Small moulding shops run vertical injection presses with an operator who reaches in every shot to pull out the sprue. They need a take-out robot that stands on the press bed, enters the open mould from the side, grips the sprue, lifts it clear, swings it aside, turns it over and drops it. We sell moulding auxiliaries to these shops from a catalogue. Their own setters bolt the robot on and adjust it to each mould, inside the press guard. A part must not fall into the mould when the machine stops.

| Need | Target or limit |
|---|---|
| Volume | 300 a year |
| Cost to make | €2,000 at most |
| Load | 1 kg, its centre within 50 mm of the gripped point |
| Sprue | 6 to 10 mm, upright |
| Reach from mounting centre | 750 mm or more |
| Travel into mould; lift | 400 mm; 65 mm or more |
| Pick height above bed | adjustable, 200 to 360 mm |
| Delivery | 90° aside, turned 180° |
| Time in mould; full dry cycle | 2 s; 5 s at most |
| Return to the same place | within 0.5 mm |
| Height above bed, any setting | 850 mm at most |
| Room on bed, without arm and hose | 850 × 400 mm |
| Room behind mounting centre | 850 mm |
| Mass | 30 kg at most |
| Supplies | 230 V, 50 W; shop air, 6 to 8 bar |
| Press bed | four M10 on a 140 mm square; more M10 holes may be drilled |
| Press signals | EUROMAP 67 |
| Stop or power failure | arm halts, part stays held |
| Surroundings | 5 to 40 °C, oil mist |

**Design reasoning**

**What the brief asks of the structure**

The worst static case is 1 kg at full reach. The worst shock is the arm stopping at full entry. With about 5.5 kg moving at 1.1 m/s, the stop absorbs ½ × 5.5 × 1.1² + 154 N × 0.012 m = 5.2 J. Over 12 mm that averages 430 N, so I design for a 900 N peak. Raising the pick height lengthens its lever, so I check it at the highest setting.

**1. Air cylinders between stops**

Every movement has two end places, and the shop has air. Five servo axes with drives would strain the €2,000 limit and add nothing to a fixed pick and drop. I use five air axes at 4.9 bar, each between mechanical stops; those of swing, lift and entry adjust. Hydraulic absorbers end swing, lift and entry.

**2. One beam through the frame**

A telescopic arm would shorten the tail, but needs a second guide and a linkage. The brief allows 850 mm behind the centre, so a single beam wins: its tail, with the chain guide, reaches 732 mm. The sprue is gripped 425 mm from the swing axis at home and 875 mm with 450 mm of travel.

The 32 × 20 mm beam is a hollow 6063 extrusion under a size 15 steel rail. Ignoring the rail, 1 kg at 780 mm beyond the front block bends it 9.8 × 780³ / (3 × 69,000 × 18,800) = 1.2 mm. The load repeats, so the sag largely does too.

A 20 mm cylinder gives 154 N out and 129 N back. The stroke stop moves along holes 25 mm apart, for strokes from 450 to 250 mm.

**3. Lifting the whole arm**

A lift at the gripper would move less mass, but puts weight and height inside the mould. I lift the carriage on two 20 mm rods, 175 mm apart. About 9.2 kg moves, or 90 N; the 25 mm cylinder pulls up with 202 N. Stops hold its 100 mm stroke to 75 mm.

The arm's moment is about 24 N m at full reach. Two ball bushes per rod, 42 mm apart, take it as 24 / (2 × 0.042) = 285 N each, against a rating of 4,000 N.

Crossbar and lower stop clamp anywhere on the rods, 88 mm down and 110 mm up. That puts the jaws 184 to 382 mm above the bed at the pick.

At the top setting the entry stop acts 359 mm above the foot. The nearer rod takes at most 635 N, so its stress is at most 635 × 359 / 785 = 290 MPa with the uprights ignored. This is the frame's hardest case. I chose hardened steel rods for it, which also give the ball bushes their tracks. That they last isn't shown: the bending reverses between entry and return, so their fatigue strength at the foot's edge has to be worked out before release, and thicker rods fitted if it falls short.

**4. Swinging without a rotary actuator**

A rotary actuator would carry the frame directly, but a plain cylinder and a crank plate are cheaper. The 32 mm cylinder gives 339 N on its rod side. At either end its lever is 89 × sin 45° = 63 mm, so it gives 21 N m. The retracted arm and frame have about 1.1 kg m², so full speed takes roughly 0.11 s.

The cylinder's reaction goes into two added M10 bed bolts beside its anchor. A 12 mm hardened dog meets the swing absorbers at a radius of 108 mm, at 0.23 m/s. That calls for low-speed absorbers. Each is turned 2.7° to lie along the dog's path at mid-stroke.

Two taper roller bearings carry the frame. Their load centres are about 37 mm apart, so the top-setting entry stop puts about 900 × 429 / 37 = 10.4 kN on one, plus its share of the direct push. The static rating is 44 kN.

**5. Turning the part over**

A 16 mm cylinder drives a rack over an 18-tooth, module 1 pinion. Half a turn needs 28.3 mm of its 30 mm stroke. The weaker direction gives 74 N × 9 mm = 0.67 N m; the brief's load needs 9.8 × 0.05 = 0.49 N m. A larger cylinder would weigh on the arm's end, so I have kept this one, but the margin stays open: the load alone takes 73% of the torque. Friction and acceleration must be added to the sum, and a larger bore fitted if they need more than the 0.18 N m left.

**6. Holding the sprue**

A 25 mm piston works two jaws through toggle links. On a 6 mm sprue the toggle stands at 68° and each jaw presses with (83 × tan 68° × 22 + 83 × 4) / 38 = 128 N. On 10 mm I estimate 75 N. With friction of 0.2, even that holds 2 × 75 × 0.2 = 30 N against 10 N of weight. A stop asks more: at the 900 N peak, less the cylinder's 129 N on the way back, 1 kg of the 5.5 kg pulls with (900 − 129) / 5.5 = 140 N, up to 50 mm from the grip. Jaw force and pads have to be worked out for that, perhaps with a heavier gripper.

A spring opens the jaws, so one tube serves them. That saves a tube in the chain, but lost air then drops the sprue. The spring must close the jaws, with the whole of the force they need, and air open them, still through one tube.

**7. What happens on a stop**

Valves that exhaust at rest would drop the part. Each axis gets a 5/3 valve with a closed middle: without current it shuts the air in. A separate valve cuts off and vents the supply. Pilot air is taken ahead of it, so hand overrides can release the trapped air before service.

Shut-in air alone would still hold up the lift's 9.2 kg, which a leak, a burst tube or an override can let down on a hand. The lift cylinder needs a rod lock that springs shut when the manifold vents, and opens again only once the cylinder carries the arm. It costs an extra tube, must fit the 111 mm of height left and needs room beside the frame top, which clears the cylinder by only 3 mm.

**8. Lines and control box**

Seven tubes run inside a 36 mm hose from box to carriage. Seven switch leads follow outside it. Three tubes and three leads go on through the chain and hollow beam to wrist and gripper.

The box also houses the swing cylinder, in a sheet guard that separates it from the mains wiring. A 24 V supply feeds the board and eleven valve coils.

**How the pieces are made at 300 a year**

- Base and carriage: sand-cast A356, milled and bored. Casting gives bosses and towers without heavy cutting; it asks for draft and stock on the seats.
- Foot, top, crossbar, arm plates and blocks: 6061, milled. No tooling to repay, and light enough for the mass limit.
- Pivot shaft, anchor post, rack and pinion: turned 42CrMo4; the pinion is hobbed.
- Jaws: investment-cast 42CrMo4, for their vee and teeth; sides and holes are machined.
- Box, guard, uprights and brackets: laser-cut and folded sheet.
- Beam: its own extrusion, with stock for milling the rail's seat and lip.
- Bought: swing, lift, entry and wrist cylinders, absorbers, bearings, rail, chain, valves, regulator, switches and power supply.

**Assembly and service**

1. Fit bearings and shaft to the base; preload with the nut; add cover and stops.
2. Fit box floor, swing cylinder and guard, then supply, valves and board.
3. Clamp foot, crank and rods to the shaft; connect the cylinder.
4. Slide on buffer, lower stop, carriage and crossbar; add top, uprights and lift cylinder.
5. Hang the beam; fit entry cylinder, wrist and gripper.
6. Fit chain, tubes and leads; close the box; test leaks and interlocks.

For service the hood lifts off on a slack earth wire. Swing throttles are reached from the back panel.

**Check against the brief**

| Target | Verdict |
|---|---|
| 300 a year | not shown: the processes suit it, but capacity has to be worked out from machining and assembly hours |
| €2,000 | not costed; air axes, the crank drive and untooled plates serve it |
| 1 kg, 50 mm off centre | not met yet: the grip must be reworked to hold through the stops, then tested; also to be tested is the wrist, which has 0.67 N m against 0.49, less friction |
| Sprue 6 to 10 mm | the jaws take both sizes; above 8.5 mm the sprue bears on the vee's edges, where the grip is to be tested |
| Reach, travel, lift | met: 875, 450 and 75 mm |
| Pick height | met: 184 to 382 mm |
| 90° and 180° | met: the swing's stops stand 90° apart, and 28.3 mm of rack on a 9 mm pitch radius gives 180° |
| Time in mould | 2 × 0.41 + 2 × 0.25 + 0.1 = 1.4 s plus ramps and valve delays; to be tested |
| Dry cycle | about 4.3 s at full speed, which leaves 0.7 s for ramps and valve delays; to be tested |
| Return within 0.5 mm | to be tested |
| Height | met without the rod lock: 739 mm at the highest setting; to be checked with it |
| Room on bed | met: about 750 × 340 mm |
| Room behind | met: 743 mm at most, as the tail's corner swings round |
| Mass | estimated at 24 to 27 kg; to be weighed |
| Supplies | met: at most six coils are on at once, 6 × 3 = 18 W, which leaves 32 W of the 50 W for the board and the supply's losses; air regulated to 4.9 bar |
| Press bed | met: four M10 on the 140 mm square, with two added M10 holes |
| EUROMAP 67 signals | to be tested: the signals are on a 24-pin round socket, so each robot needs an adapter cable, still to be designed, for presses with the standard's own plug |
| Part held on a stop | not met yet: the valves shut the air in, but leakage sets how long arm and part are held; to be tested with closing spring and rod lock |
| 5 to 40 °C, oil mist | to be tested; the board's 5 V regulator is the hot spot |

Two more points stay open. A swing absorber screwed forward for an in-between angle is struck up to 13° off its axis, instead of 2.7°, and wears sooner, so lasting jobs should use the seats at 90, 80, 70 or 60°. That angle must be checked against the absorber maker's limit, and the seats set closer if it is too much. Hood, panels, box floor and uprights are too long for our tumbler, so their edges need brushing by hand, which is also not costed.

**A sprue or arm that can still drop**

The closing spring, the stronger grip and the rod lock aren't yet in the model that follows. All three hold up its release, as does the fatigue check of the guide rods.

design.py (build123d, millimetres) builds the pieces and their assembly, and ends with product, the parts list, where each made piece names the folder of its shop programs. Its other words: bodies: what moves as one, the first standing still; joins: how the copies of a body hold; joints: a tree, each at 0 in the pose drawn; stops: copies that meet at the end of a range; loops: pins that close a linkage; couples: gears, screws, belts and cables; followers: pushed along until they touch; springs: their two ends; cables: drawn only; order: each copy with the way it comes from, and how far; show: about six seconds of the product at work; stands: false if it is held, hung or bolted down; mounted: what a wall, door or bench holds; carries: the load of its use; yearly: how many are made in a year; spec: the ratings, loads, sizes and flows of such a product; drives: what moves each axis; tools: tool points with their payload. Part 1 of 4:

FILE: design.py
"""Pneumatic side-entry take-out robot for vertical moulding presses: swing, lift, entry, wrist and jaws."""
import math
from contextlib import contextmanager
from types import SimpleNamespace as Sizes

from build123d import *


# The origin lies on the swing axis, in the mounting face. Base sizes: the box lies toward -x. Frame sizes: x across the frame, +y toward the jaws.
POSE = -15
SWING, LIFT, ENTRY, FLIP, JAW_OPEN = 90, 75, 450, 180, 14
AIR = 0.49  # MPa

# Base
BASE_W, BASE_T, BASE_BOLTS, DRAFT = 180, 16, 140, 2  # press bed: four M10 on a 140 square
ANCHOR_BOLTS = [(-408, -80), (-408, -50)]  # two more M10 take the swing cylinder's reaction into the bed
BASE_HOLDS, HOLD_POCKET = [(-15, 72), (0, -72), (-66, -30), (72, -30), (-235, -45), (-396, 40)], 7  # hold the casting for its cuts
TONGUE_X, TONGUE_Y, TONGUE_T = -424, 0, 14  # carries the box and the swing cylinder
BEARERS, BEARER_Y = [(TONGUE_X, -368), (-206, -182)], (-123, 88)  # reach out to both long walls of the box
EAR_X, EAR_Y = (-30, 70), 138  # carries the outer swing stop
SPOT_Z, BASE_STEP = TONGUE_T, 83  # beyond the step, tongue and ear are milled to one level
ANCHOR_BOSS_D, ANCHOR_Z = 32, 28
PEDESTAL_D, PEDESTAL_H = 90, 54
FLOOR_SCREWS = [(-410, -114), (-410, 78), (-194, -112)]

PIVOT = Sizes(bore=30, ring=38, d=55, w=17, cup=13)  # bearing 32006
LOW_BEARING_Z, TOP_BEARING_Z, CUP_SEAT = 10, PEDESTAL_H - PIVOT.w, PIVOT.d - 0.04
CONE_SEATS = (PIVOT.bore - 0.01, PIVOT.bore + 0.02)  # the lower cone slides under the nut (g5), the upper one is pressed to its shoulder (m5)
CUP_CLIP = Sizes(d=58, t=2, groove=2.15)  # DIN 472, for a 55 bore; each cup is pressed home on one
CUP_GROOVES = (LOW_BEARING_Z + PIVOT.w + CUP_CLIP.t - CUP_CLIP.groove, TOP_BEARING_Z - CUP_CLIP.t)
COVER_D, COVER_T, COVER_PCD, PIVOT_SEAL_D, PIVOT_SEAL_T = 78, 5, 66, 48, 4
CAP_D, CAP_T, SEAT_FILLET, FOOT_FILLET = 40, 3, 0.8, 1.5

# Swing stops: each block carries an absorber and a switch that sees the dog
DOG_R, DOG_ANGLE, DOG_D, DOG_L, DOG_IN = 108, 173, 12, 60, 27
STOP_Z, STOP_BACK, STOP_W, STOP_T, STOP_H, STOP_SINK = 50, 39, 36, 26, 46, 5
STOP_SCREWS, STOP_DOWEL = [(-11, -6), (11, -6)], (0, 6)
STOP_SWINGS = (SWING, 80, 70, 60)  # seats of the outer block; absorber and switch screw forward for what lies between
SWING_SWITCH = Sizes(d=8, pitch=1, length=50, z=35, gap=1)
BASE_CLIP, BASE_CLIP_D = (-36, 54), 4

# Frame
FRAME_Z, FRAME_H, FRAME_W = 64, 575, 272
UPRIGHT_W, UPRIGHT_LEG, UPRIGHT_T = 40, 14, 1.5
BAR_L, BAR_W = FRAME_W - 2 * UPRIGHT_T, 36
FOOT_H, TOP_H, TOP_DIP = 38, 30, 9
FOOT_TOP, TOP_Z = FRAME_Z + FOOT_H, FRAME_Z + FRAME_H - TOP_H
FOOT_SCREWS, TOP_SCREWS = (10, 28), (8, 21)
CLAMP_Y, CLAMP_W = 32, 32
ROD_D, ROD_X, ROD_IN_FOOT, ROD_IN_TOP, ROD_SINK = 20, 87.5, 22, 14, 8.5
ROD_L = TOP_Z + ROD_IN_TOP - FOOT_TOP + ROD_IN_FOOT
CRANK_ANGLE, CRANK_R, CRANK_L, CRANK_T, CRANK_SCREW_X = -45, 89, 147, 12, 42  # the piston stays 2 mm off both ends of its stroke
CRANK_TOP, LINK_Z, BALL_W = FOOT_TOP + CRANK_T, 79, 14
CROSSBAR_Z, CROSSBAR_BOSS, CLAMP_T, PINCH_X, PINCH_W, NOSE_NUT_H = 428, 29, 12, 17, 22, 8
UPPER_ABSORBER_X, LOWER_ABSORBER = -33, (-68, 42)
LIFT_STOP_Z, BUFFER_D, BUFFER_H = 222, 32, 32  # at the lowest setting the buffer keeps the arm above the box

# Round cylinders: barrel, end caps, nose, rod, shoulder to the rod's thread, rod thread
SWING_CYL = Sizes(bore=32, stroke=130, tube=33.6, d=38, cap=25, length=205, nose_d=30, nose=26, rod=12, out=34, thread=10, thread_l=22, eye=14)
LIFT_CYL = Sizes(bore=25, stroke=100, tube=26.5, d=30, cap=17, length=164, nose_d=22, nose=22, rod=10, out=28, thread=10, thread_l=22, eye=0)  # ISO 6432
ENTRY_CYL = Sizes(bore=20, stroke=475, tube=21.3, d=27, cap=16, length=535, nose_d=22, nose=20, rod=8, out=180, thread=8, thread_l=20, eye=0)  # ISO 6432, long rod
WRIST_CYL = Sizes(bore=16, stroke=30, side=29, length=65, rod=8, out=4.5, screws=18, port=6, groove=4.7, switch=4.2)
EYE_W, EYE_D, ROD_END_L = 16, 10, 43
LINK_MIN = SWING_CYL.eye + SWING_CYL.length + SWING_CYL.out + 6 + ROD_END_L  # rear eye to ball, drawn in
ANCHOR = (-LINK_MIN - SWING_CYL.stroke / 2, -65)

# Floating joints, sizes JA30-10-125 and JA20-8-125: body, stud, socket and the rod's length in it
LIFT_JOINT = Sizes(thread=10, d=24, h=30, stud=19.5, socket=9, grip=8, grams=70)
ENTRY_JOINT = Sizes(thread=8, d=21, h=26.5, stud=17.5, socket=8, grip=7, grams=50, nut=6.8)

# The swing meets its absorbers at 0.23 m/s with an effective mass of 160 to 250 kg, so these are of the low-speed kind.
ABSORBER = Sizes(d=14, length=80, stroke=12, cap=10, joules=15, kind="spring return, with fixed stop and POM cap")
SWING_ABSORBER = Sizes(d=12, length=60, stroke=10, cap=8, joules=16, kind="from 0.1 m/s, 75 to 800 kg, with fixed stop and hardened steel cap")

# Carriage: its origin lies in the pad that the rail blocks are screwed to
PAD_Z, PAD_H, DECK_T, DECK_W, DECK_REAR, DECK_FRONT = 304, 3, 10, 112, -94, 132
DECK_TOP, DECK_SPOT, COUPLING_SEAT = PAD_H + DECK_T, PAD_H + DECK_T - 2, 9
TOWER_D, TOWER_LOW, TOWER_TOP, BOSS_D, BOSS_LOW = 49, -67, 24, 30, -10
BUSH_D, BUSH_L, BUSH_Z, BUSHES = 32, 42, -64, 2  # two self-aligning ball bushes in each tower take the arm's moment as a couple
BUSH_TOP = BUSH_Z + BUSHES * BUSH_L
BLOCK_Y, BLOCK_HOLES, BLOCK_GRIP = (-48, 95), 26, 8
BLOCK_SCREWS = [(i * BLOCK_HOLES / 2, y + k * BLOCK_HOLES / 2) for y in BLOCK_Y for i in (-1, 1) for k in (-1, 1)]
REAR_Y, REAR_T, REAR_LOW, REAR_LEFT, REAR_RIGHT = -90, 10, 254, -84, 112
REAR_SCREWS, REAR_DOWELS = ([(x, REAR_Y + REAR_T / 2) for x in row] for row in ((-35, -22, 0, 18), (-46, 29)))
BLOCK_W, DATUM_W, DATUM_H = 34, 4, 2  # both rail blocks lie against edges that are milled in one pass
HOME_SWITCH, HOME_SCREWS, HOME_SWITCH_H, HOME_GRIP = (-40, 122), (-5.5, 5.5), 18, 7
HOME_X, HOME_Y, HOME_Z, HOME_W, HOME_T = -38, 78, 272, 28, 20  # block of the absorber that ends the arm's return
HOME_BLOCK_SCREWS = [(HOME_X + x, HOME_Y) for x in (-8, 8)]
DECK_CLIPS = {13: (-36, -58, -1), 12: (26, -38, 1)}  # bundle's diameter: x, y and the side of the screw
CLIP_T, CLIP_REACH = 1.2, 8
CLIP_SCREWS = [(x, y + s * (d / 2 + CLIP_REACH)) for d, (x, y, s) in DECK_CLIPS.items()]

# Arm
BEAM_W, BEAM_H, BEAM_Z, BEAM_REAR, BEAM_FRONT = 32, 20, 266, -655, 150
BEAM_SIDE, BEAM_TOP, BEAM_BOTTOM = 8.5, 6.5, 2.5
BEAM_SCREWS, BEAM_DOWELS = ([(x, z) for x in (-11.5, 11.5) for z in row] for row in ((-5.5, 5.5), (0,)))
LIP_W, LIP_H = 3, 1.5  # the rail lies on a milled seat, against a milled lip
BEAM_WAY_IN, BEAM_WAY_OUT, BEAM_WAY = -595, 85, (44, 14)  # slots for the wrist's tubes
RAIL_L, RAIL_Y, RAIL_W, RAIL_SINK, RAIL_PITCH, RAIL_HOLES = 670, -200, 15, 5.3, 60, 11
RAIL_Z = BEAM_Z + BEAM_H / 2
RAIL_SCREWS = [(k - RAIL_HOLES // 2) * RAIL_PITCH for k in range(RAIL_HOLES)]
ENTRY_X, ENTRY_Z, ENTRY_ABSORBER_X, HOSE_X = 42, 276, -36, 88
ENTRY_ABSORBER_Y, STROKE_STOP_L, STROKE_STOP_W, STROKE_STEP = -100, 40, 27, 25
STROKE_STOP_Y = ENTRY_ABSORBER_Y - ABSORBER.cap - ENTRY - STROKE_STOP_L / 2
STROKE_HOLES = [STROKE_STOP_Y + (k - 0.5) * STROKE_STEP for k in range(10)]  # strokes of 450 to 250; the absorber's thread sets what lies between
FRONT_T, TAIL_T = 12, 10

# Cable chain
CHAIN_W, CHAIN_T, CHAIN_PITCH, CHAIN_BEND = 50, 20, 25, 36
CHAIN_X, CHAIN_Y, CHAIN_Z, CHAIN_STRAIGHT = -103, -140, 281.5, 22
CHAIN_TURN = 180 // CHAIN_BEND
CHAIN_LINKS = CHAIN_STRAIGHT + CHAIN_TURN - 1
CHAIN_END_X = CHAIN_X + CHAIN_PITCH / math.tan(math.radians(CHAIN_BEND / 2))
CHAIN_END_SCREWS, CHAIN_START_SCREWS, CHAIN_START_BACK = (-20, 20), (-14, 14), 24
BRACKET_T, TRAY_T = 2, 3
DUCT_FRONT, DUCT_REAR, DUCT_H, DUCT_SCREWS = -8, -130, 60, (-76, -58)
GUIDE_X, GUIDE_FRONT, GUIDE_REAR, GUIDE_H, GUIDE_LIP, GUIDE_ROOT = -128, -622, -732, 61, 22, (-668, -590)
GUIDE_SCREWS = [(x, y) for x in (-11.5, 11.5) for y in (-635, -602)]
SHOE_Y, SHOE_Z, SHOE_L, SHOE_T, SHOE_H, SHOE_SCREWS = -710, 27.5, 36, 10, 46, (-10, 10)

# Wrist
WRIST_Y, WRIST_Z, WRIST_L, WRIST_W, WRIST_TOP, WRIST_R = BEAM_FRONT + FRONT_T, 272, 46, 88, 27, 20
WRIST_BEARING = Sizes(bore=12, ring=15.8, d=24, w=6)  # bearing 6901
WRIST_SEAT, WRIST_COVER_T, WRIST_COVER_PCD, WRIST_NOSE, FLAT_Y, FLAT_Z = 4, 4, 32, 24, 62, 5
WRIST_SCREWS, WRIST_DOWELS = [(x, z) for x in (-25, 25) for z in (2, 21)], [(-25, 11.5), (25, 11.5)]
MODULE, TEETH, PINION_W, BACKLASH = 1, 18, 14, 0.08
RACK_D, RACK_L, RACK_DROP, RACK_Y = 12, 45, 2, 25
RACK_Z = MODULE * TEETH / 2 + RACK_DROP
RACK_RATIO = math.pi * MODULE * TEETH / 360  # mm a degree
COLLAR_WEB, COLLAR_SKIRT = 1, 5.5  # the skirt lands on the cylinder's face 1 mm before the piston would bottom
WRIST_OUT = COLLAR_SKIRT - WRIST_CYL.out + FLIP * RACK_RATIO  # the rack stands pushed out against its set screw
RACK_END = WRIST_W / 2 - WRIST_CYL.out - WRIST_OUT - COLLAR_WEB

# Gripper: sizes along the arm count from the rear of its body
# The pads stand parallel on a 6 mm sprue, which lies in their vees; the toggle then stands at 68 degrees and each jaw presses with 130 N.
GRIP_W, GRIP_BORE, GRIP_L, GRIP_ROOM, GRIP_NECK, GRIP_SCREWS = 35, 25, 85, 60, 65, 26
ADAPTER_L, SPIGOT_L, SOCKET_L = 36, 6, 19
GRIP_Y = WRIST_Y + WRIST_L + WRIST_COVER_T + 2 + ADAPTER_L
PISTON_L, PISTON_ROD, PISTON_BOSS, GRIP_STROKE = 16, 8, 12, 8  # the boss ends the stroke before the toggle is straight
SEAL_AT, SEAL_GROOVE, MAGNET_D, MAGNET_T, MAGNET_SEAT = 11.3, 21.45, 20, 5, 7  # seal, bore, rod and pins are greased with NLGI 1 cylinder grease
SPRING = Sizes(wire=1.6, d=16, coils=10, free=63, fitted=GRIP_ROOM - SPIGOT_L - PISTON_L)  # 56 N open, 74 N shut
JAW_T, JAW_X, JAW_Y, JAW_L, JAW_TAIL, PAD_W, PAD_FROM = 16, 9, 137, 50, (4, -22), 28, 26
SPRUE_D, VEE_Y, VEE_DEPTH, TOOTH_PITCH, TOOTH_H = 6, (PAD_FROM + JAW_L) / 2, 3, 2.5, 1
PAD_FACE = SPRUE_D / math.sqrt(2) - VEE_DEPTH - JAW_X
JAW_STOCK, JAW_MILLED = 0.5, 16  # the sides that run between the cheeks are milled
CHEEK_T, CHEEK_GAP, CHEEK_SCREWS, CHEEK_DOWELS = 3, JAW_T + 0.2, [(-12, 71), (12, 71)], [(-12, 80), (12, 80)]
TOGGLE_L, TOGGLE_T, TOGGLE_R, TOGGLE_PIN_L, PIN_SEAT, CROSSHEAD_Y = 14, 4, 4.5, 14, 3.98, GRIP_L + 1
TAIL_PIN = Vector(JAW_X, JAW_Y) + Vector(JAW_TAIL).rotate(Axis.Z, -JAW_OPEN)
TOGGLE_ANGLE = math.degrees(math.asin(TAIL_PIN.X / TOGGLE_L))
CROSS_PIN_Y = TAIL_PIN.Y - TOGGLE_L * math.cos(math.radians(TOGGLE_ANGLE))
GRIP_PORT_Y, GRIP_SWITCH_Y, GRIP_SWITCH_SCREW = -8, 14, 12

# Control box; places on its walls are (x, z), on its floor (x, y)
BOX_LEFT, BOX_RIGHT, BOX_FRONT, BOX_BACK, BOX_H, BOX_LOW, SHEET, HOOD_R = -595, -175, -130, 95, 145, 0.5, 1.2, 3
BOX_X, BOX_Y = (BOX_LEFT + BOX_RIGHT) / 2, (BOX_FRONT + BOX_BACK) / 2
FLOOR_Z, SKIRT_Z, PANEL_FLANGE, LID_INSET = TONGUE_T + SHEET, 7, 20, 12
PANEL_SCREWS = [BOX_X + k * 190 for k in (-1, 0, 1)]
END_SCREWS = [BOX_Y + k * 92 for k in (-1, 0, 1)]
HOSE_AT, HOSE_SCREWS, HOSE_FLANGE, HOSE_FLANGE_T, HOSE_D, HOSE_DROOP = (-552, 98), 40, 52, 8, 36, 22
GLAND_NECK, GLAND_RING, GLAND_NUT = 16, 5, 36
GROMMET_AT, PENDANT_AT, SLOT_AT, SLOT = (-511, 102), (-480, 99), (-403, 74), (62, 10)
ROCKER_AT, BUTTON_AT, BUZZER_AT, BUZZER_SCREWS = (-351, 104), (-313, 102), (-272, 104), (-19, 19)
STRIP_AT, STRIP_SCREWS = (-295, 57.5), (-29.5, 29.5)
REGULATOR_X, REGULATOR_OUT, REGULATOR_Z, PORT_DROP = -218, 30, 102, 29
BRACKET_W, BRACKET_H, BRACKET_SCREWS = 60, 32, [(-20, 24), (20, 24)]
INLET_AT, PRESS_AT, INLET_SCREWS = (-330, 100), (-378, 112), (-20, 20)
PENDANT_D, PRESS_D, THROTTLES_AT = 20, 28, [(-465, 104), (-465, 124)]  # the swing's speeds are set from outside, on the back wall
MANIFOLD_AT, MANIFOLD_L, MANIFOLD_H, VALVE_PITCH, VALVE_H = (-510, -28), 135, 25, 19, 27
MANIFOLD_SCREWS, VALVE_SCREWS, VALVE_PORT = [(-62.5, 0), (62.5, -14)], [(-6, 21), (6, -21)], 9.5
SUPPLY_AT, SUPPLY_SCREWS, EARTH_AT = (-234, 43), [(0, -29), (0, 26)], (-352, -116)  # underside of the LRS-50: two M3, 55 apart
SUPPLY_EARS, SUPPLY_Z = [(46.5, -35), (46.5, 35)], FLOOR_Z + BRACKET_T
FRONT_BOND, BACK_BOND, HOOD_BOND = (REGULATOR_X, 116), (REGULATOR_X, 66), (-85, 124)  # earth studs
# The swing cylinder lies in a closed guard of its own, which opens only to the outside and leaves 25 mm on each side of it at the mouth
GUARD_X, GUARD_FRONT, GUARD_BACK, GUARD_TOP, GUARD_FLARE, GUARD_BEVEL = -390, -86, -21, 102, 11, 10
GUARD_FOOT, GUARD_HOLE, GUARD_TAB, GUARD_SCREW_X = 14, 8, 24, (-378, -289, -200)
GUARD_GROMMETS = [(-35, 29), (-35, 52)]
SLEEVE_D, SLEEVE_CLIPS = 7, [(-345, -36), (-232, -36)]  # hold the sleeves of the mains cores on the guard's roof
BOARD_AT, BOARD_L, BOARD_W, BOARD_T, STANDOFF = (-360, 41), 160, 100, 1.6, 10
BOARD_HOLES = [(x, y) for x in (-75, 0, 75) for y in (-45, 45)]
AXES = {"grip": ("shut", "open"), "wrist": ("flip", "level"), "entry": ("out", "home"), "lift": ("up", "down"), "swing": ("out", "in")}
COILS = {  # each coil's valve, and the end of it that the coil is on
    **{f"{axis} {moves[0]}": (axis, 1) for axis, moves in AXES.items()}, "air": ("air", 1),
    **{f"{axis} {moves[1]}": (axis, -1) for axis, moves in AXES.items()}}
SENSORS = ["grip", "level", "flipped", "entered", "up", "down", "home", "swung out", "swung in"]
SOCKETS = {  # ways, x, y and angle on the board
    **{f"{name} coil": (2, -66, 8.6 * (5 - k), 90) for k, name in enumerate(COILS)},
    **{f"{name} switch": (3, 11 * k, -44, 0) for name, k in zip(SENSORS, (-5, -4, -3, -2, -1, 1, 2, 3, 4))},
    "stop": (4, 60, -44, 0), "buzzer": (2, 75, -30, 90), "supply": (2, 74, -20, 90), "pendant": (9, -20, 44, 0), "press": (10, 20, 44, 0), "press safety": (12, 53, 44, 0)}
SOCKET_WAYS = sorted({ways for ways, *_ in SOCKETS.values()})
XH, VH = Sizes(pitch=2.5, h=10), Sizes(pitch=3.96, h=16.5, hole=1.7)  # JST series; the supply alone has a VH plug, which fits no other socket
SOCKET_PIECES = {name: "Supply socket" if name == "supply" else f"Board socket {ways}" for name, (ways, *_) in SOCKETS.items()}

# Standard threads: pitch, clearance hole
PITCH = {3: 0.5, 4: 0.7, 5: 0.8, 6: 1, 8: 1.25, 10: 1.5, 12: 1, 14: 1.5, 22: 1.5, 30: 1.5, 32: 1.5}
CLEAR = {3: 3.4, 4: 4.5, 5: 5.5, 6: 6.6, 8: 9, 10: 11}
G8, G4 = 9.73, 13.16  # ISO 228 G1/8 and G1/4
PITCH |= {G8: 0.907, G4: 1.337}
CLINCH_HOLE, STANDOFF_HOLE = 5.4, 4.2

# Dowels: half is pressed into one piece, and half slides into the other
DOWEL, SMALL_DOWEL = Sizes(d=5, tight=4.98, length=16, depth=9), Sizes(d=3, tight=2.98, length=10, depth=5.5)
DOWEL_PLAY, DOWEL_FLOAT = 0.02, 1  # the first dowel of a pair slides into a slot, with so much room across and along

X, Y, Z, ORIGIN = Vector(1, 0, 0), Vector(0, 1, 0), Vector(0, 0, 1), (0, 0, 0)
UP, CUT = (Align.CENTER, Align.CENTER, Align.MIN), Mode.SUBTRACT
SIDES = (-1, 1)


# ---------------------------------------------------------------- features

def at(x=0, y=0, z=0, way=Z, x_dir=None):
    """A place whose z axis points along way."""
    return Plane((x, y, z), x_dir=x_dir or (Y if abs(way.X) > 0.9 else X), z_dir=way).location


def polar(r, angle):
    return r * math.cos(math.radians(angle)), r * math.sin(math.radians(angle))


def square(pitch):
    return [(i * pitch / 2, k * pitch / 2) for i in SIDES for k in SIDES]


def around(centre, offsets):
    return [(centre[0] + u, centre[1] + v) for u, v in offsets]


def block(x0, x1, y0, y1, z0, z1, mode=Mode.ADD):
    with Locations(((x0 + x1) / 2, (y0 + y1) / 2, (z0 + z1) / 2)):
        Box(abs(x1 - x0), abs(y1 - y0), abs(z1 - z0), mode=mode)


def boss(d, length, way, *points, mode=Mode.ADD):
    with Locations(*[at(*p, way=way) for p in points]):
        Cylinder(d / 2, length, align=UP, mode=mode)


def drill(d, depth, way, *points):
    boss(d, depth, way, *points, mode=CUT)


def sink(d, outer, way, *points):
    with Locations(*[at(*p, way=way) for p in points]):
        Cone(outer / 2, d / 2, (outer - d) / 2, align=UP, mode=CUT)


def seat(d, depth, way, *points):
    """A reamed or bored hole with its lead-in."""
    drill(d, depth, way, *points)
    sink(d, d + 1, way, *points)


def pin_hole(d, low, top, *points):
    """A reamed hole along z, with a lead-in at both ends."""
    drill(d, top - low, Z, *[(*p, low) for p in points])
    for z, way in ((low, Z), (top, -Z)):
        sink(d, d + 0.6, way, *[(*p, z) for p in points])


def dowel_slot(d, depth, way, point, lead_in=0.5):
    """A slot along x with its lead-in: it clocks the piece, and leaves the distance between two dowels free."""
    for edge, amount, taper in ((0, depth, 0), (lead_in, lead_in, 45)):
        with BuildSketch(Plane(at(*point, way=way))) as slot:
            SlotCenterToCenter(DOWEL_FLOAT, d + DOWEL_PLAY + 2 * edge)
        extrude(slot.sketch, amount=amount, taper=taper, mode=CUT)


def tap(d, depth, way, *points):
    """A blind thread, with three pitches of core hole below it."""
    drill(d, depth, way, *points)
    drill(round(d - PITCH[d], 1), depth + 3 * PITCH[d], way, *points)


def counterbore(d, depth, head_depth, way, *points):
    drill(CLEAR[d], depth, way, *points)
    drill({3: 6, 4: 8, 5: 10, 6: 11, 8: 15}[d], head_depth, way, *points)


def outline(*points, plane=Plane.XY):
    """A face through corners (u, v) or rounded corners (u, v, radius)."""
    if sum(p[0] * q[1] - p[1] * q[0] for p, q in zip(points, points[1:] + points[:1])) < 0:
        points = points[::-1]
    with BuildSketch(plane) as face:
        Polygon(*[p[:2] for p in points], align=None)
        for u, v, radius in (p for p in points if len(p) == 3):
            fillet(face.vertices().sort_by_distance((u, v, 0))[0], radius)
    return face.sketch


def rounded(u0, u1, v0, v1, r, plane=Plane.XY):
    return outline((u0, v0, r), (u1, v0, r), (u1, v1, r), (u0, v1, r), plane=plane)


def half_section(*points):
    """The (radius, z) outline of a turned piece."""
    return outline(*points, plane=Plane.XZ)


def hexagon(flats, z=0):
    return outline(*[polar(flats / math.sqrt(3), 60 * k) for k in range(6)], plane=Plane.XY.offset(z))


def folded(t, r, *points, plane):
    """The section of bent sheet; its outside runs anticlockwise through the points."""
    with BuildSketch(plane) as section:
        with BuildLine():
            FilletPolyline(*points, radius=r + t)
            offset(amount=t, side=Side.LEFT)
        make_face()
    return section.sketch


# ---------------------------------------------------------------- base and pivot

COVER_SCREWS = [polar(COVER_PCD / 2, 30 + 120 * k) for k in range(3)]
STOP_TURN = math.degrees(math.asin(SWING_ABSORBER.stroke / 2 / DOG_R))  # each absorber lies along the dog's path at mid-stroke
STOP_SEATS = [Rot(0, 0, DOG_ANGLE - angle) * Pos(DOG_R, 0, SPOT_Z) * Rot(0, 0, turn) * Pos(0, STOP_BACK, 0)
              for angle, turn in ((0, -STOP_TURN), *[(swing, 180 + STOP_TURN) for swing in STOP_SWINGS])]
BASE_CLIP_SCREW = (BASE_CLIP[0], BASE_CLIP[1] + BASE_CLIP_D / 2 + CLIP_REACH)
GUARD_WALL = Pos(GUARD_X, GUARD_FRONT, 0) * Rot(0, 0, -GUARD_FLARE)  # x runs along the outside of the guard's front wall
GUARD_SCREWS = [*[(x, GUARD_BACK + GUARD_HOLE) for x in GUARD_SCREW_X], tuple((GUARD_WALL * Pos(GUARD_TAB / 2, -GUARD_HOLE, 0)).position)[:2]]


def base_casting(stock=0):
    """Parted at the top of the plate."""
    half, lean, (front, back), ((x0, x1), (x2, x3)) = BASE_W / 2, math.tan(math.radians(DRAFT)), BEARER_Y, BEARERS
    with BuildPart() as casting:
        extrude(outline((half, -half, 10), (half, half, 10), (EAR_X[1], half, 6), (EAR_X[1], EAR_Y, 20), (EAR_X[0], EAR_Y, 10), (EAR_X[0], half, 10), (-half, half, 10),
                        (-half, TONGUE_Y, 20), (x3, TONGUE_Y, 4), (x3, back, 5), (x2, back, 5), (x2, TONGUE_Y, 12), (x1, TONGUE_Y, 12), (x1, back, 5), (x0, back, 5),
                        (x0, front, 5), (x1, front, 5), (x1, -half, 12), (x2, -half, 12), (x2, front, 5), (x3, front, 5), (x3, -half, 12),
                        plane=Plane.XY.offset(BASE_T)), amount=-BASE_T - stock, taper=DRAFT)
        with Locations(*[(*p, HOLD_POCKET) for p in BASE_HOLDS]):
            Cone(11 + (HOLD_POCKET + 3) * lean, 11, HOLD_POCKET + 3, align=(Align.CENTER, Align.CENTER, Align.MAX), mode=CUT)
        fillet(casting.edges().filter_by_position(Axis.Z, HOLD_POCKET - 0.01, HOLD_POCKET + 0.01), 3)
        for centre, r, top, blend in (((0, 0), PEDESTAL_D / 2, PEDESTAL_H + stock, 4), (ANCHOR, ANCHOR_BOSS_D / 2, ANCHOR_Z + stock, 2)):
            foot = r + blend + 0.5
            revolve(outline((0, BASE_T - 1), (foot, BASE_T - 1), (foot, BASE_T), (r, BASE_T, blend), (r - (top - BASE_T) * lean, top), (0, top),
                            plane=Plane((*centre, 0), x_dir=X, z_dir=-Y)), Axis((*centre, 0), Z))
    return casting.part


def make_base():
    with BuildPart() as base:
        add(base_casting())
        with BuildSketch(Plane.XY.offset(TONGUE_T)):
            add(outline((TONGUE_X, -BASE_W), (-BASE_STEP, -BASE_W), (-BASE_STEP, BASE_STEP, 10), (BASE_W, BASE_STEP), (BASE_W, BASE_W), (TONGUE_X, BASE_W)))
            with Locations(ANCHOR):
                Circle(ANCHOR_BOSS_D / 2 + 2.5, mode=CUT)
        extrude(amount=BASE_T - TONGUE_T, mode=CUT)
        seat(CUP_SEAT, PEDESTAL_H, -Z, (0, 0, PEDESTAL_H))
        sink(CUP_SEAT, CUP_SEAT + 1, Z, ORIGIN)
        drill(CUP_CLIP.d, CUP_CLIP.groove, Z, *[(0, 0, z) for z in CUP_GROOVES])
        tap(4, 9, -Z, *[(*p, PEDESTAL_H) for p in COVER_SCREWS], (*BASE_CLIP_SCREW, BASE_T))
        drill(CLEAR[10], BASE_T, Z, *square(BASE_BOLTS), *ANCHOR_BOLTS)
        drill(22, BASE_T, Z, *[(*p, SPOT_Z) for p in square(BASE_BOLTS)])
        drill(5, TONGUE_T, Z, *FLOOR_SCREWS, *GUARD_SCREWS, *around(SUPPLY_AT, SUPPLY_EARS))
        drill(10, ANCHOR_Z, Z, ANCHOR)
        drill(CLEAR[5], BASE_T, Z, *BASE_HOLDS)
        for place in STOP_SEATS:
            drill(5, SPOT_Z, -Z, *[(place * Pos(*p, 0)).position for p in STOP_SCREWS])
            seat(DOWEL.d, DOWEL.depth, -Z, (place * Pos(*STOP_DOWEL, 0)).position)
    return base.part


def make_pivot_shaft():
    r, collar, top = PIVOT.bore / 2, PIVOT.ring / 2, CRANK_TOP - 4.5
    sliding, tight = (d / 2 for d in CONE_SEATS)
    with BuildPart() as shaft:  # ground bearing seats; M30 x 1.5 for a KM6 nut
        revolve(half_section((0, 2), (r - 1, 2), (r, 3), (r, LOW_BEARING_Z - 1), (r - 1.2, LOW_BEARING_Z - 1), (r - 1.2, LOW_BEARING_Z + 2),
                             (sliding, LOW_BEARING_Z + 2), (sliding, TOP_BEARING_Z - 1), (tight, TOP_BEARING_Z), (tight, PEDESTAL_H, SEAT_FILLET),
                             (collar, PEDESTAL_H), (collar, FRAME_Z - 1.5), (collar - 0.5, FRAME_Z), (r - 0.01, FRAME_Z, FOOT_FILLET),
                             (r - 0.01, top - 1), (r - 1, top), (0, top)), Axis.Z)
        tap(8, 18, -Z, (0, 0, top))
    return shaft.part


def sleeve(d, bore, length, edge=0.4):
    r, b = d / 2, bore / 2
    with BuildPart() as ring:
        revolve(half_section((b + edge, 0), (r - edge, 0), (r, edge), (r, length - edge), (r - edge, length), (b + edge, length), (b, length - edge), (b, edge)), Axis.Z)
    return ring.part


def make_pivot_cover():
    r, pilot, lip = COVER_D / 2, CUP_SEAT / 2 - 0.03, PIVOT_SEAL_D / 2 - 2
    with BuildPart() as cover:
        revolve(half_section((lip + 0.4, -2), (pilot - 0.4, -2), (pilot, -1.6), (pilot, 0), (r - 0.4, 0), (r, 0.4), (r, COVER_T - 0.4), (r - 0.4, COVER_T),
                             (lip, COVER_T), (lip, -1.6)), Axis.Z)
        seat(PIVOT_SEAL_D, PIVOT_SEAL_T, -Z, (0, 0, COVER_T))
        drill(CLEAR[4], COVER_T, Z, *COVER_SCREWS)
        sink(CLEAR[4], 9, -Z, *[(*p, COVER_T) for p in COVER_SCREWS])
    return cover.part


def make_shaft_cap():
    r = PIVOT.bore / 2 - 0.1
    with BuildPart() as cap:
        revolve(half_section((4.5, -4), (r - 0.4, -4), (r, -3.6), (r, 0), (CAP_D / 2, 0), (CAP_D / 2, CAP_T - 1), (CAP_D / 2 - 1, CAP_T), (9, CAP_T),
                             (4.5, CAP_T - 4.5)), Axis.Z)
    return cap.part


def make_stop_block():
    with BuildPart() as stop:
        extrude(rounded(-STOP_W / 2, STOP_W / 2, -STOP_T / 2, STOP_T / 2, 3), amount=STOP_H)
        counterbore(5, STOP_H, STOP_SINK, -Z, *[(*p, STOP_H) for p in STOP_SCREWS])
        seat(DOWEL.tight, DOWEL.depth, Z, STOP_DOWEL)
        for d, z in ((SWING_ABSORBER.d, STOP_Z), (SWING_SWITCH.d, SWING_SWITCH.z)):
            drill(d, STOP_T, Y, (0, -STOP_T / 2, z - SPOT_Z))
    return stop.part


POST_H, POST_FLATS, POST_STUD, POST_RELIEF = LINK_Z - EYE_W / 2 - ANCHOR_Z, 24, 24, 2.4


def make_anchor_post():
    pin, groove = EYE_D / 2 - 0.02, POST_H + EYE_W + 0.3
    with BuildPart() as post:
        revolve(half_section((0, -POST_STUD), (4, -POST_STUD), (5, 1 - POST_STUD), (5, -POST_RELIEF), (3.9, -POST_RELIEF), (3.9, 0),
                             (14, 0), (14, POST_H - 1), (13, POST_H), (pin, POST_H),
                             (pin, groove), (4, groove), (4, groove + 1.05), (pin, groove + 1.05), (pin, groove + 3), (pin - 1, groove + 4), (0, groove + 4)), Axis.Z)
        for s in SIDES:
            block(s * POST_FLATS / 2, s * 20, -20, 20, POST_H - 12, POST_H, CUT)
    return post.part


# ---------------------------------------------------------------- frame

def rod_ends(face, way, depth, height, screws):
    """Sockets for the guide rods and threads for the uprights, in the foot or the top."""
    for s in SIDES:
        seat(ROD_D, depth, way, (s * ROD_X, 0, face))
        counterbore(8, height, ROD_SINK, -way, (s * ROD_X, 0, height - face))
        tap(6, 13, X * -s, *[(s * BAR_L / 2, 0, z) for z in screws])


def make_frame_foot():
    x, y, lug = BAR_L / 2, BAR_W / 2, CLAMP_W / 2
    dog_x, dog_y = polar(DOG_R, DOG_ANGLE)
    with BuildPart() as foot:
        extrude(outline((-x, -y, 3), (-45, -y, 30), (0, -32, 45), (45, -y, 30), (x, -y, 3), (x, y, 3), (lug, y, 7), (lug, CLAMP_Y + 11, 3), (-lug, CLAMP_Y + 11, 3),
                        (-lug, y, 7), (dog_x + 18, y, 7), (dog_x + 7, dog_y + 12, 8), (dog_x - 6, dog_y + 12, 8), (dog_x - 12, y, 7), (-x, y, 3)),
                amount=FOOT_H)
        drill(PIVOT.bore, FOOT_H, Z, ORIGIN)
        sink(PIVOT.bore, PIVOT.bore + 2 * FOOT_FILLET, Z, ORIGIN)
        rod_ends(FOOT_H, -Z, ROD_IN_FOOT, FOOT_H, FOOT_SCREWS)
        seat(DOG_D - 0.03, DOG_IN + 2, Z, (dog_x, dog_y))
        tap(8, 19, -Z, *[(s * CRANK_SCREW_X, 0, FOOT_H) for s in SIDES])
        drill(8, CLAMP_W + 4, -X, (lug, CLAMP_Y, FOOT_H / 2))
        drill(CLEAR[8], lug, -X, (lug, CLAMP_Y, FOOT_H / 2))
        block(-1, 1, 0, 60, 0, FOOT_H, CUT)
    return foot.part


def make_frame_top():
    x, y = BAR_L / 2, BAR_W / 2
    with BuildPart() as top:  # bowed, so that the lift cylinder can rise past it
        extrude(outline((-x, -y, 3), (-38, -y, 12), (-14, 18, 14), (14, 18, 14), (38, -y, 12), (x, -y, 3),
                        (x, y, 3), (58, y, 20), (30, 42, 20), (-30, 42, 20), (-58, y, 20), (-x, y, 3)), amount=TOP_H)
        extrude(outline((-62, TOP_H), (-36, TOP_H - TOP_DIP, 30), (36, TOP_H - TOP_DIP, 30), (62, TOP_H), plane=Plane.XZ), amount=50, both=True, mode=CUT)
        rod_ends(0, Z, ROD_IN_TOP, TOP_H, TOP_SCREWS)
    return top.part


UPRIGHT_SCREWS = [*FOOT_SCREWS, *(FRAME_H - TOP_H + z for z in TOP_SCREWS)]


def make_upright():
    y = UPRIGHT_W / 2
    with BuildPart() as upright:
        extrude(folded(UPRIGHT_T, UPRIGHT_T, (-UPRIGHT_LEG, -y), (0, -y), (0, y), (-UPRIGHT_LEG, y), plane=Plane.XY), amount=FRAME_H, dir=Z)
        drill(CLEAR[6], UPRIGHT_T, -X, *[(0, 0, z) for z in UPRIGHT_SCREWS])
    return upright.part


def make_guide_rod():
    with BuildPart() as rod:  # hardened, ground and chromed as sold, g6
        Cylinder(ROD_D / 2 - 0.005, ROD_L, align=UP)
        chamfer(rod.edges().filter_by(GeomType.CIRCLE), 1)
        tap(8, 16, Z, ORIGIN)
        tap(8, 16, -Z, (0, 0, ROD_L))
    return rod.part


def make_crank_plate():
    tip = [Vector(CRANK_L, s * 17).rotate(Axis.Z, CRANK_ANGLE) for s in SIDES]
    with BuildPart() as crank:
        extrude(outline((-58, 20, 12), (-58, -22, 14), (10, -40, 40), (tip[0].X, tip[0].Y, 16), (tip[1].X, tip[1].Y, 16), (58, -28, 20), (58, 20, 12)), amount=CRANK_T)
        seat(PIVOT.bore, CRANK_T, Z, ORIGIN)
        counterbore(8, CRANK_T, 8, -Z, *[(s * CRANK_SCREW_X, 0, CRANK_T) for s in SIDES])
        drill(10.2, CRANK_T, Z, polar(CRANK_R, CRANK_ANGLE))
    return crank.part


def make_crank_spacer():
    length = FOOT_TOP - LINK_Z - BALL_W / 2
    with BuildPart() as spacer:
        revolve(half_section((5.1, 0), (7, 0), (10, 3), (10, length - 0.5), (9.5, length), (5.1, length)), Axis.Z)
    return spacer.part


def rod_clamp(x, s):
    """A slit bore for a guide rod, pinched by an M5 screw on the side s."""
    seat(ROD_D, CLAMP_T, Z, (x, 0))
    drill(5, PINCH_W, Y, (x + s * PINCH_X, -PINCH_W / 2, CLAMP_T / 2))
    drill(CLEAR[5], PINCH_W / 2, Y, (x + s * PINCH_X, -PINCH_W / 2, CLAMP_T / 2))
    block(x, x + s * 30, -1, 1, 0, CLAMP_T, CUT)


def make_crossbar():
    y = PINCH_W / 2
    edge = [(12, 18, 12), (22, y, 8), (ROD_X - 20, y, 8), (ROD_X - 10, 16, 10), (ROD_X + 5, 16, 6), (ROD_X + 10, y, 5), (ROD_X + PINCH_X + 8, y, 2)]
    edge = [(-u, v, r) for u, v, r in edge[::-1]] + edge
    with BuildPart() as bar:
        extrude(outline(*edge, *[(u, -v, r) for u, v, r in edge[::-1]]), amount=CLAMP_T)
        boss(LIFT_CYL.d, CROSSBAR_BOSS, Z, ORIGIN)
        drill(LIFT_CYL.nose_d, CROSSBAR_BOSS, Z, ORIGIN)  # ISO 6432 nose, M22 x 1.5
        drill(14, CLAMP_T, Z, (UPPER_ABSORBER_X, 0))
        for s in SIDES:
            rod_clamp(s * ROD_X, s)
    return bar.part


def make_lift_stop():
    x, y, half = LOWER_ABSORBER[0] + ROD_X, LOWER_ABSORBER[1], PINCH_W / 2
    with BuildPart() as stop:
        extrude(outline((-PINCH_X - 8, -half, 2), (-10, -half, 5), (-5, -16, 6), (15, -16, 12), (x + 13, y + 11, 9), (x - 9, y + 11, 10), (-9, half, 5),
                        (-PINCH_X - 8, half, 2)), amount=CLAMP_T)
        rod_clamp(0, -1)
    return stop.part


def make_buffer():
    return sleeve(BUFFER_D, ROD_D + 0.5, BUFFER_H, 0.8)


# ---------------------------------------------------------------- carriage

def carriage_casting(stock=0):
    """Parted at the deck's underside."""
    x, r, lean = DECK_W / 2, TOWER_D / 2, math.tan(math.radians(1.2))
    low, top = TOWER_LOW, TOWER_TOP + stock
    with BuildPart() as casting:
        extrude(outline((-x, DECK_REAR, 6), (x - 24, DECK_REAR, 10), (x, DECK_REAR + 18, 10),
                        (x, -42, 14), (ROD_X + 30, -26, 26), (ROD_X + 30, 26, 26), (x, 42, 14), (x, DECK_FRONT, 10),
                        (-x, DECK_FRONT, 10),
                        (-x, 70, 14), (-ROD_X - 30, 24, 30), (-ROD_X - 30, -26, 26), (-x, -42, 14), plane=Plane.XY.offset(PAD_H)), amount=DECK_T, taper=DRAFT)
        extrude(outline((4 - x, DECK_REAR + 3, 4), (x - 25, DECK_REAR + 3, 8), (x - 4, DECK_REAR + 19, 8), (x - 4, DECK_FRONT - 3, 8), (4 - x, DECK_FRONT - 3, 8),
                        plane=Plane.XY.offset(PAD_H)), amount=-PAD_H - stock, taper=DRAFT)
        fillet(casting.faces().filter_by(Plane.XY).sort_by(Axis.Z)[1].inner_wires()[0].edges(), 2)
        revolve(half_section((0, BOSS_LOW), (BOSS_D / 2 - 2, BOSS_LOW), (BOSS_D / 2 - 1.5, -2, 2), (BOSS_D / 2 + 1, -2), (BOSS_D / 2 + 1, 1), (0, 1)), Axis.Z)
        for s in SIDES:
            tower = outline((0, low), (r - (PAD_H - low) * lean, low, 2), (r, PAD_H, 3), (r + 3.5, PAD_H), (r + 3.5, DECK_TOP), (r, DECK_TOP, 3),
                            (r - (top - DECK_TOP) * lean, top), (0, top), plane=Plane.XZ.shift_origin((s * ROD_X, 0, 0)))
            revolve(tower, Axis((s * ROD_X, 0, 0), Z))
    return casting.part


def make_carriage():
    with BuildPart() as carriage:
        add(carriage_casting())
        for s in SIDES:
            seat(BUSH_D, TOWER_TOP - BUSH_Z, -Z, (s * ROD_X, 0, TOWER_TOP))  # LM20 size, H7
            drill(28, 10, Z, (s * ROD_X, 0, TOWER_LOW))
            drill(33.7, 1.3, Z, (s * ROD_X, 0, BUSH_TOP))  # DIN 472 groove
        for y in BLOCK_Y:
            block(-BLOCK_W / 2 - DATUM_W, -BLOCK_W / 2, y - BLOCK_HOLES / 2, y + BLOCK_HOLES / 2, -DATUM_H, 0)
        seat(DOWEL.tight, DECK_TOP, -Z, *[(*p, DECK_TOP) for p in REAR_DOWELS])
        counterbore(4, DECK_TOP, DECK_TOP - BLOCK_GRIP, -Z, *[(*p, DECK_TOP) for p in BLOCK_SCREWS])
        counterbore(5, DECK_TOP, DECK_TOP - BLOCK_GRIP, -Z, *[(*p, DECK_TOP) for p in REAR_SCREWS + HOME_BLOCK_SCREWS])
        drill(LIFT_JOINT.d + 2, DECK_TOP - COUPLING_SEAT, -Z, (0, 0, DECK_TOP))
        drill(10, 30, Z, (0, 0, BOSS_LOW))
        for d, spot, p in ((14, 24, LOWER_ABSORBER), (8, 15, (UPPER_ABSORBER_X, 0))):
            drill(d, DECK_TOP, Z, p)
            drill(spot, 3, Z, (*p, DECK_SPOT))
        counterbore(3, DECK_TOP, DECK_TOP - HOME_GRIP, -Z, *[(HOME_SWITCH[0] + x, HOME_SWITCH[1], DECK_TOP) for x in HOME_SCREWS])
        drill(4, DECK_TOP, Z, *CLIP_SCREWS)
    return carriage.part


def make_home_block():
    """Its origin lies on the absorber's axis."""
    x, top = HOME_W / 2, PAD_Z - HOME_Z
    with BuildPart() as holder:
        extrude(outline((-x, -x, 8), (x, -x, 8), (x, top), (-x, top), plane=Plane.XZ), amount=HOME_T / 2, both=True)
        drill(ABSORBER.d, HOME_T, Y, (0, -HOME_T / 2, 0))
        tap(5, 10, -Z, *[(u - HOME_X, 0, top) for u, _ in HOME_BLOCK_SCREWS])
    return holder.part


def make_rear_plate():
    """Its origin lies on the beam's axis, like those of the other plates of the arm."""
    low, top, z, gap = REAR_LOW - BEAM_Z, PAD_Z - BEAM_Z, ENTRY_Z - BEAM_Z, BEAM_W / 2 + 3
    with BuildPart() as plate:
        extrude(outline((REAR_LEFT, low, 2), (-gap, low), (-gap, 14, 5), (-10, 28, 5), (10, 28, 5), (gap, 14, 5), (gap, low), (REAR_RIGHT, low, 10),
                        (REAR_RIGHT, top, 10), (-54, top, 5), (REAR_LEFT, low + 24, 5), plane=Plane.XZ), amount=REAR_T, dir=Y)
        seat(ENTRY_CYL.nose_d + 0.2, REAR_T, Y, (ENTRY_X, 0, z))
        drill(14, REAR_T, Y, (ENTRY_ABSORBER_X, 0, z))
        drill(32, REAR_T, Y, (HOSE_X, 0, z))  # M32 x 1.5 gland
        tap(5, 10, -Z, *[(x, REAR_T / 2, top) for x, _ in REAR_SCREWS])
        slot, hole = [(x, REAR_T / 2, top) for x, _ in REAR_DOWELS]
        dowel_slot(DOWEL.d, DOWEL.depth, -Z, slot)
        seat(DOWEL.d, DOWEL.depth, -Z, hole)
        tap(4, 9, Z, *[(x, REAR_T / 2, low) for x in DUCT_SCREWS])
    return plate.part


def make_chain_duct():
    x, t = CHAIN_X - CHAIN_T / 2 - TRAY_T, TRAY_T
    with BuildPart() as duct:
        extrude(folded(t, t, (x + 22, DUCT_H - t), (x, DUCT_H - t), (x, -t), (DUCT_SCREWS[1] + 8, -t), plane=Plane.XZ.offset(-DUCT_REAR)),
                amount=DUCT_FRONT - DUCT_REAR, dir=Y)
        block(x - 1, 0, REAR_Y - 4, 0, DUCT_H - 4 * t, DUCT_H, CUT)
        block(x - 1, 0, -32, 0, -t, 2 * t - 1, CUT)
        drill(CLEAR[4], t, -Z, *[(u, REAR_Y + REAR_T / 2) for u in DUCT_SCREWS])
        drill(CLEAR[4], t, X, *[(x, CHAIN_Y + CHAIN_START_BACK, CHAIN_Z - REAR_LOW + z) for z in CHAIN_START_SCREWS])
    return duct.part


# ---------------------------------------------------------------- arm

def beam_section(stock=0):
    x, z, rail = BEAM_W / 2 - BEAM_SIDE, BEAM_H / 2, RAIL_W / 2
    with BuildSketch() as section:
        RectangleRounded(BEAM_W, BEAM_H, 1)
        with Locations((-rail - LIP_W, 0)):
            Rectangle(LIP_W + stock, z + LIP_H, align=Align.MIN)
            Rectangle(LIP_W + RAIL_W, z + stock, align=Align.MIN)
        add(rounded(-x, x, BEAM_BOTTOM - z, z - BEAM_TOP, 2), mode=CUT)
    return section.sketch


def make_beam():
    with BuildPart() as beam:
        extrude(Plane.XZ.offset(-BEAM_REAR) * beam_section(), amount=BEAM_FRONT - BEAM_REAR, dir=Y)
        drill(4, BEAM_H / 2, Z, *[(0, RAIL_Y + y) for y in RAIL_SCREWS])  # size 15 rail: M4 at 60
        drill(5, BEAM_W / 2, -X, *[(0, y) for y in STROKE_HOLES])
        tap(4, 9, Z, *[(*p, -BEAM_H / 2) for p in GUIDE_SCREWS])
        tap(4, 9, Y, *[(x, BEAM_REAR, z) for x, z in BEAM_SCREWS])
        tap(4, 11, -Y, *[(x, BEAM_FRONT, z) for x, z in BEAM_SCREWS])
        seat(SMALL_DOWEL.tight, SMALL_DOWEL.depth, -Y, *[(x, BEAM_FRONT, z) for x, z in BEAM_DOWELS])
        for y, s in ((BEAM_WAY_IN, 1), (BEAM_WAY_OUT, -1)):
            with BuildSketch(), Locations((0, y)):
                SlotOverall(*BEAM_WAY, rotation=90)
            extrude(amount=s * BEAM_H / 2, mode=CUT)
    return beam.part


def make_front_plate():
    x, low, top = BEAM_W / 2 + 2, -BEAM_H / 2 - 2, WRIST_Z + WRIST_TOP - BEAM_Z
    with BuildPart() as plate:
        extrude(outline((-x, low, 3), (x, low, 3), (54, -1, 5), (54, top, 5), (-48, top, 3), (-48, -2, 5), plane=Plane.XZ), amount=FRONT_T, dir=Y)
        counterbore(4, FRONT_T, 4.5, -Y, *[(u, FRONT_T, z) for u, z in BEAM_SCREWS])
        drill(CLEAR[5], FRONT_T, Y, *[(u, 0, WRIST_Z - BEAM_Z + z) for u, z in WRIST_SCREWS])
        drill(8, FRONT_T, Y, (ENTRY_X, 0, ENTRY_Z - BEAM_Z))
        slot, hole = [(u, 0, z) for u, z in BEAM_DOWELS]
        dowel_slot(SMALL_DOWEL.d, SMALL_DOWEL.depth, Y, slot)
        seat(SMALL_DOWEL.d, SMALL_DOWEL.depth, Y, hole)
        seat(SMALL_DOWEL.tight, SMALL_DOWEL.depth, -Y, *[(u, FRONT_T, WRIST_Z - BEAM_Z + z) for u, z in WRIST_DOWELS])
    return plate.part


def make_tail_plate():
    low = 0.3 - BEAM_H / 2
    with BuildPart() as plate:
        extrude(outline((-40, low, 3), (18, low, 3), (26, 2, 3), (26, 27, 3), (19, 33, 5), (19, 45, 3), (-40, 45, 3), plane=Plane.XZ), amount=TAIL_T, dir=Y)
        drill(CLEAR[4], TAIL_T, Y, *[(x, 0, z) for x, z in BEAM_SCREWS], *[(CHAIN_END_X, 0, CHAIN_Z - BEAM_Z + z) for z in CHAIN_END_SCREWS])
        seat(15, TAIL_T, Y, (CHAIN_END_X, 0, CHAIN_Z - BEAM_Z))
    return plate.part


def make_stroke_stop():
    """Screwed to the beam's side, in which its origin lies."""
    with BuildPart() as stop:
        extrude(rounded(-STROKE_STOP_L / 2, STROKE_STOP_L / 2, -8, ENTRY_Z - BEAM_Z + 9, 2, Plane.YZ), amount=-STROKE_STOP_W)
        drill(CLEAR[5], STROKE_STOP_W, -X, *[(0, s * STROKE_STEP / 2) for s in SIDES])
    return stop.part

def make_chain_guide():
    """Rides with the arm and carries the chain's long run; its origin lies in the beam's underside."""
    t, (rear, front) = TRAY_T, GUIDE_ROOT
    with BuildPart() as guide:
        extrude(folded(t, t, (GUIDE_X + GUIDE_LIP, GUIDE_H - t), (GUIDE_X, GUIDE_H - t), (GUIDE_X, -t), (GUIDE_X + 20, -t), plane=Plane.XZ.offset(-GUIDE_REAR)),
                amount=GUIDE_FRONT - GUIDE_REAR, dir=Y)
        extrude(outline((GUIDE_X + 20, GUIDE_REAR), (GUIDE_X + 48, GUIDE_REAR, 6), (-16, rear, 6), (17, rear, 4), (17, front, 4), (-30, front, 10),
                        (GUIDE_X + 20, GUIDE_FRONT)), amount=-t)
        drill(CLEAR[4], t, -Z, *GUIDE_SCREWS)
        drill(CLEAR[6], t, X, *[(GUIDE_X, SHOE_Y, SHOE_Z + z) for z in SHOE_SCREWS])
    return guide.part


def make_guide_shoe():
    y = SHOE_L / 2
    with BuildPart() as shoe:
        extrude(outline((0, -y), (SHOE_T, -y, 7), (SHOE_T, y, 7), (0, y)), amount=SHOE_H / 2, both=True)
        drill(6, SHOE_T, X, *[(0, 0, z) for z in SHOE_SCREWS])
    return shoe.part


# ---------------------------------------------------------------- wrist

WRIST_COVER_SCREWS = [polar(WRIST_COVER_PCD / 2, 30 + 120 * k) for k in range(3)]
WRIST_CYL_SCREWS, WRIST_CYL_PORTS = square(WRIST_CYL.screws), (-WRIST_CYL.port, WRIST_CYL.port - WRIST_CYL.length)


def make_wrist_housing():
    x, r = WRIST_W / 2, WRIST_R
    with BuildPart() as housing:
        extrude(outline((-x, -4, 3), (-r - 2, -4, 7), (-r + 6, -r, 10), (r - 6, -r, 10), (r + 2, -4, 7), (x, -4, 3), (x, WRIST_TOP, 3), (-x, WRIST_TOP, 3),
                        plane=Plane.XZ), amount=WRIST_L, dir=Y)
        seat(WRIST_BEARING.d, WRIST_L - WRIST_SEAT + 0.15, -Y, (0, WRIST_L, 0))  # with end float
        drill(20, WRIST_SEAT, Y, ORIGIN)
        seat(RACK_D, WRIST_W - 7, -X, (x, RACK_Y, RACK_Z))
        drill(RACK_D - 0.3, WRIST_W - 6.5, -X, (x, RACK_Y, RACK_Z))
        drill(6, 7, X, (-x, RACK_Y, RACK_Z))
        tap(5, 10, Y, *[(u, 0, z) for u, z in WRIST_SCREWS])
        slot, hole = [(u, 0, z) for u, z in WRIST_DOWELS]
        dowel_slot(SMALL_DOWEL.d, SMALL_DOWEL.depth, Y, slot)
        seat(SMALL_DOWEL.d, SMALL_DOWEL.depth, Y, hole)
        tap(3, 8, -Y, *[(u, WRIST_L, z) for u, z in WRIST_COVER_SCREWS])
        tap(3, 7, -X, *[(x, RACK_Y + u, RACK_Z - v) for u, v in WRIST_CYL_SCREWS])
    return housing.part


def make_wrist_cover():
    with BuildPart() as cover:
        add(sleeve(2 * WRIST_R + 1, 20, WRIST_COVER_T))
        drill(CLEAR[3], WRIST_COVER_T, Z, *WRIST_COVER_SCREWS)
        sink(CLEAR[3], 6.7, -Z, *[(*p, WRIST_COVER_T) for p in WRIST_COVER_SCREWS])
    return cover.part


def pinion_gap():
    """One involute tooth gap, centred on +x."""
    pitch_r, pressure = MODULE * TEETH / 2, math.radians(20)
    base_r, root, tip = pitch_r * math.cos(pressure), pitch_r - 1.25 * MODULE, pitch_r + 1.2 * MODULE

    def half_angle(r):
        roll = math.acos(min(base_r / r, 1))
        return math.degrees((math.pi * MODULE / 2 + BACKLASH) / (2 * pitch_r) + math.tan(roll) - roll - math.tan(pressure) + pressure)

    radii = [base_r + (tip - base_r) * k / 5 for k in range(6)]
    with BuildSketch() as gap:
        with BuildLine():
            flanks = [Spline(*[polar(r, s * half_angle(r)) for r in radii]) for s in SIDES]
            Polyline(flanks[0] @ 0, polar(root, -half_angle(root)), polar(root, half_angle(root)), flanks[1] @ 0)
            Line(flanks[0] @ 1, flanks[1] @ 1)
        make_face()
    return gap.sketch


def pinion_blank():
    r, tip = WRIST_BEARING.bore / 2 + 0.005, MODULE * (TEETH + 2) / 2
    rear, front, end = WRIST_SEAT + WRIST_BEARING.w, WRIST_L - WRIST_BEARING.w, WRIST_L + WRIST_NOSE
    with BuildPart() as blank:
        revolve(half_section((0, WRIST_SEAT - 1), (r - 0.5, WRIST_SEAT - 1), (r, WRIST_SEAT - 0.5), (r, rear), (7.5, rear), (7.5, RACK_Y - PINION_W / 2),
                             (tip, RACK_Y - PINION_W / 2),
                             (tip, RACK_Y + PINION_W / 2), (7.5, RACK_Y + PINION_W / 2), (7.5, front), (r, front), (r, WRIST_L + 1), (r - 0.02, WRIST_L + 2),
                             (r - 0.02, end - 0.5), (r - 0.5, end), (0, end)), Axis.Z)
    return blank.part


def make_wrist_pinion():
    with BuildPart() as pinion:
        add(pinion_blank())
        gap = pinion_gap()
        with BuildSketch(Plane.XY.offset(RACK_Y)), PolarLocations(0, TEETH, start_angle=180):
            add(gap)
        extrude(amount=PINION_W / 2, both=True, mode=CUT)
        block(-10, -FLAT_Z, -10, 10, FLAT_Y - 3.5, FLAT_Y + 3.5, CUT)  # for the set screw
    return pinion.part


def rack_blank():
    with BuildPart() as blank:
        Cylinder(RACK_D / 2 - 0.025, RACK_L, align=UP)
        chamfer(blank.edges().filter_by(GeomType.CIRCLE), 0.5)
        revolve(half_section((0, -9), (1.5, -9), (2, -8.5), (2, -2), (1.5, -2), (1.5, 0), (0, 0)), Axis.Z)  # M4, into the piston rod
    return blank.part


RACK_TEETH = range(-2, 11)  # counted from the one that stands in the pinion


def make_wrist_rack():
    lean, half = math.tan(math.radians(20)), math.pi * MODULE / 4 + BACKLASH / 2
    with BuildPart() as rack:
        add(rack_blank())
        block(RACK_DROP + MODULE, RACK_D, -RACK_D, RACK_D, 0, RACK_L, CUT)
        for k in [*RACK_TEETH, RACK_TEETH.stop]:
            z = RACK_END + (k - 0.5) * math.pi * MODULE
            flank = [(RACK_DROP + h * MODULE, half + h * MODULE * lean) for h in (-1.25, 1.1)]
            extrude(outline(*[(x, z + w) for x, w in flank], *[(x, z - w) for x, w in flank[::-1]], plane=Plane.XZ), amount=RACK_D, both=True, mode=CUT)
    return rack.part


def make_stop_collar():
    """A cup over the end of the wrist's piston rod, clamped by the rack."""
    r, bore, hole = RACK_D / 2 - 0.25, WRIST_CYL.rod / 2 + 0.1, 2.1
    with BuildPart() as collar:
        revolve(half_section((hole, 0), (bore, 0), (bore, 0.3 - COLLAR_SKIRT), (bore + 0.3, -COLLAR_SKIRT), (r - 0.2, -COLLAR_SKIRT), (r, 0.2 - COLLAR_SKIRT),
                             (r, COLLAR_WEB - 0.3), (r - 0.3, COLLAR_WEB), (hole, COLLAR_WEB)), Axis.Z)
    return collar.part


# ---------------------------------------------------------------- gripper

SET_SCREW_Y = WRIST_Y + FLAT_Y - GRIP_Y


def make_gripper_adapter():
    half, r = GRIP_W / 2, GRIP_BORE / 2 - 0.03
    with BuildPart() as adapter:
        extrude(rounded(-half, half, -half, half, 3, Plane.XZ), amount=ADAPTER_L, dir=-Y)
        revolve(outline((0, 0), (r, 0), (r, SPIGOT_L - 0.3), (r - 0.3, SPIGOT_L), (0, SPIGOT_L)), Axis.Y)
        seat(WRIST_BEARING.bore, SOCKET_L, Y, (0, -ADAPTER_L, 0))
        counterbore(3, ADAPTER_L, 12, Y, *[(x, -ADAPTER_L, z) for x, z in square(GRIP_SCREWS)])
        drill(6, half, -Z, (0, SET_SCREW_Y, half))
        drill(3, SPIGOT_L - GRIP_PORT_Y, -Y, (0, SPIGOT_L, 0))
        drill(4.2, half + 2, X, (-half, GRIP_PORT_Y, 0))
        drill(5, 7, X, (-half, GRIP_PORT_Y, 0))
    return adapter.part
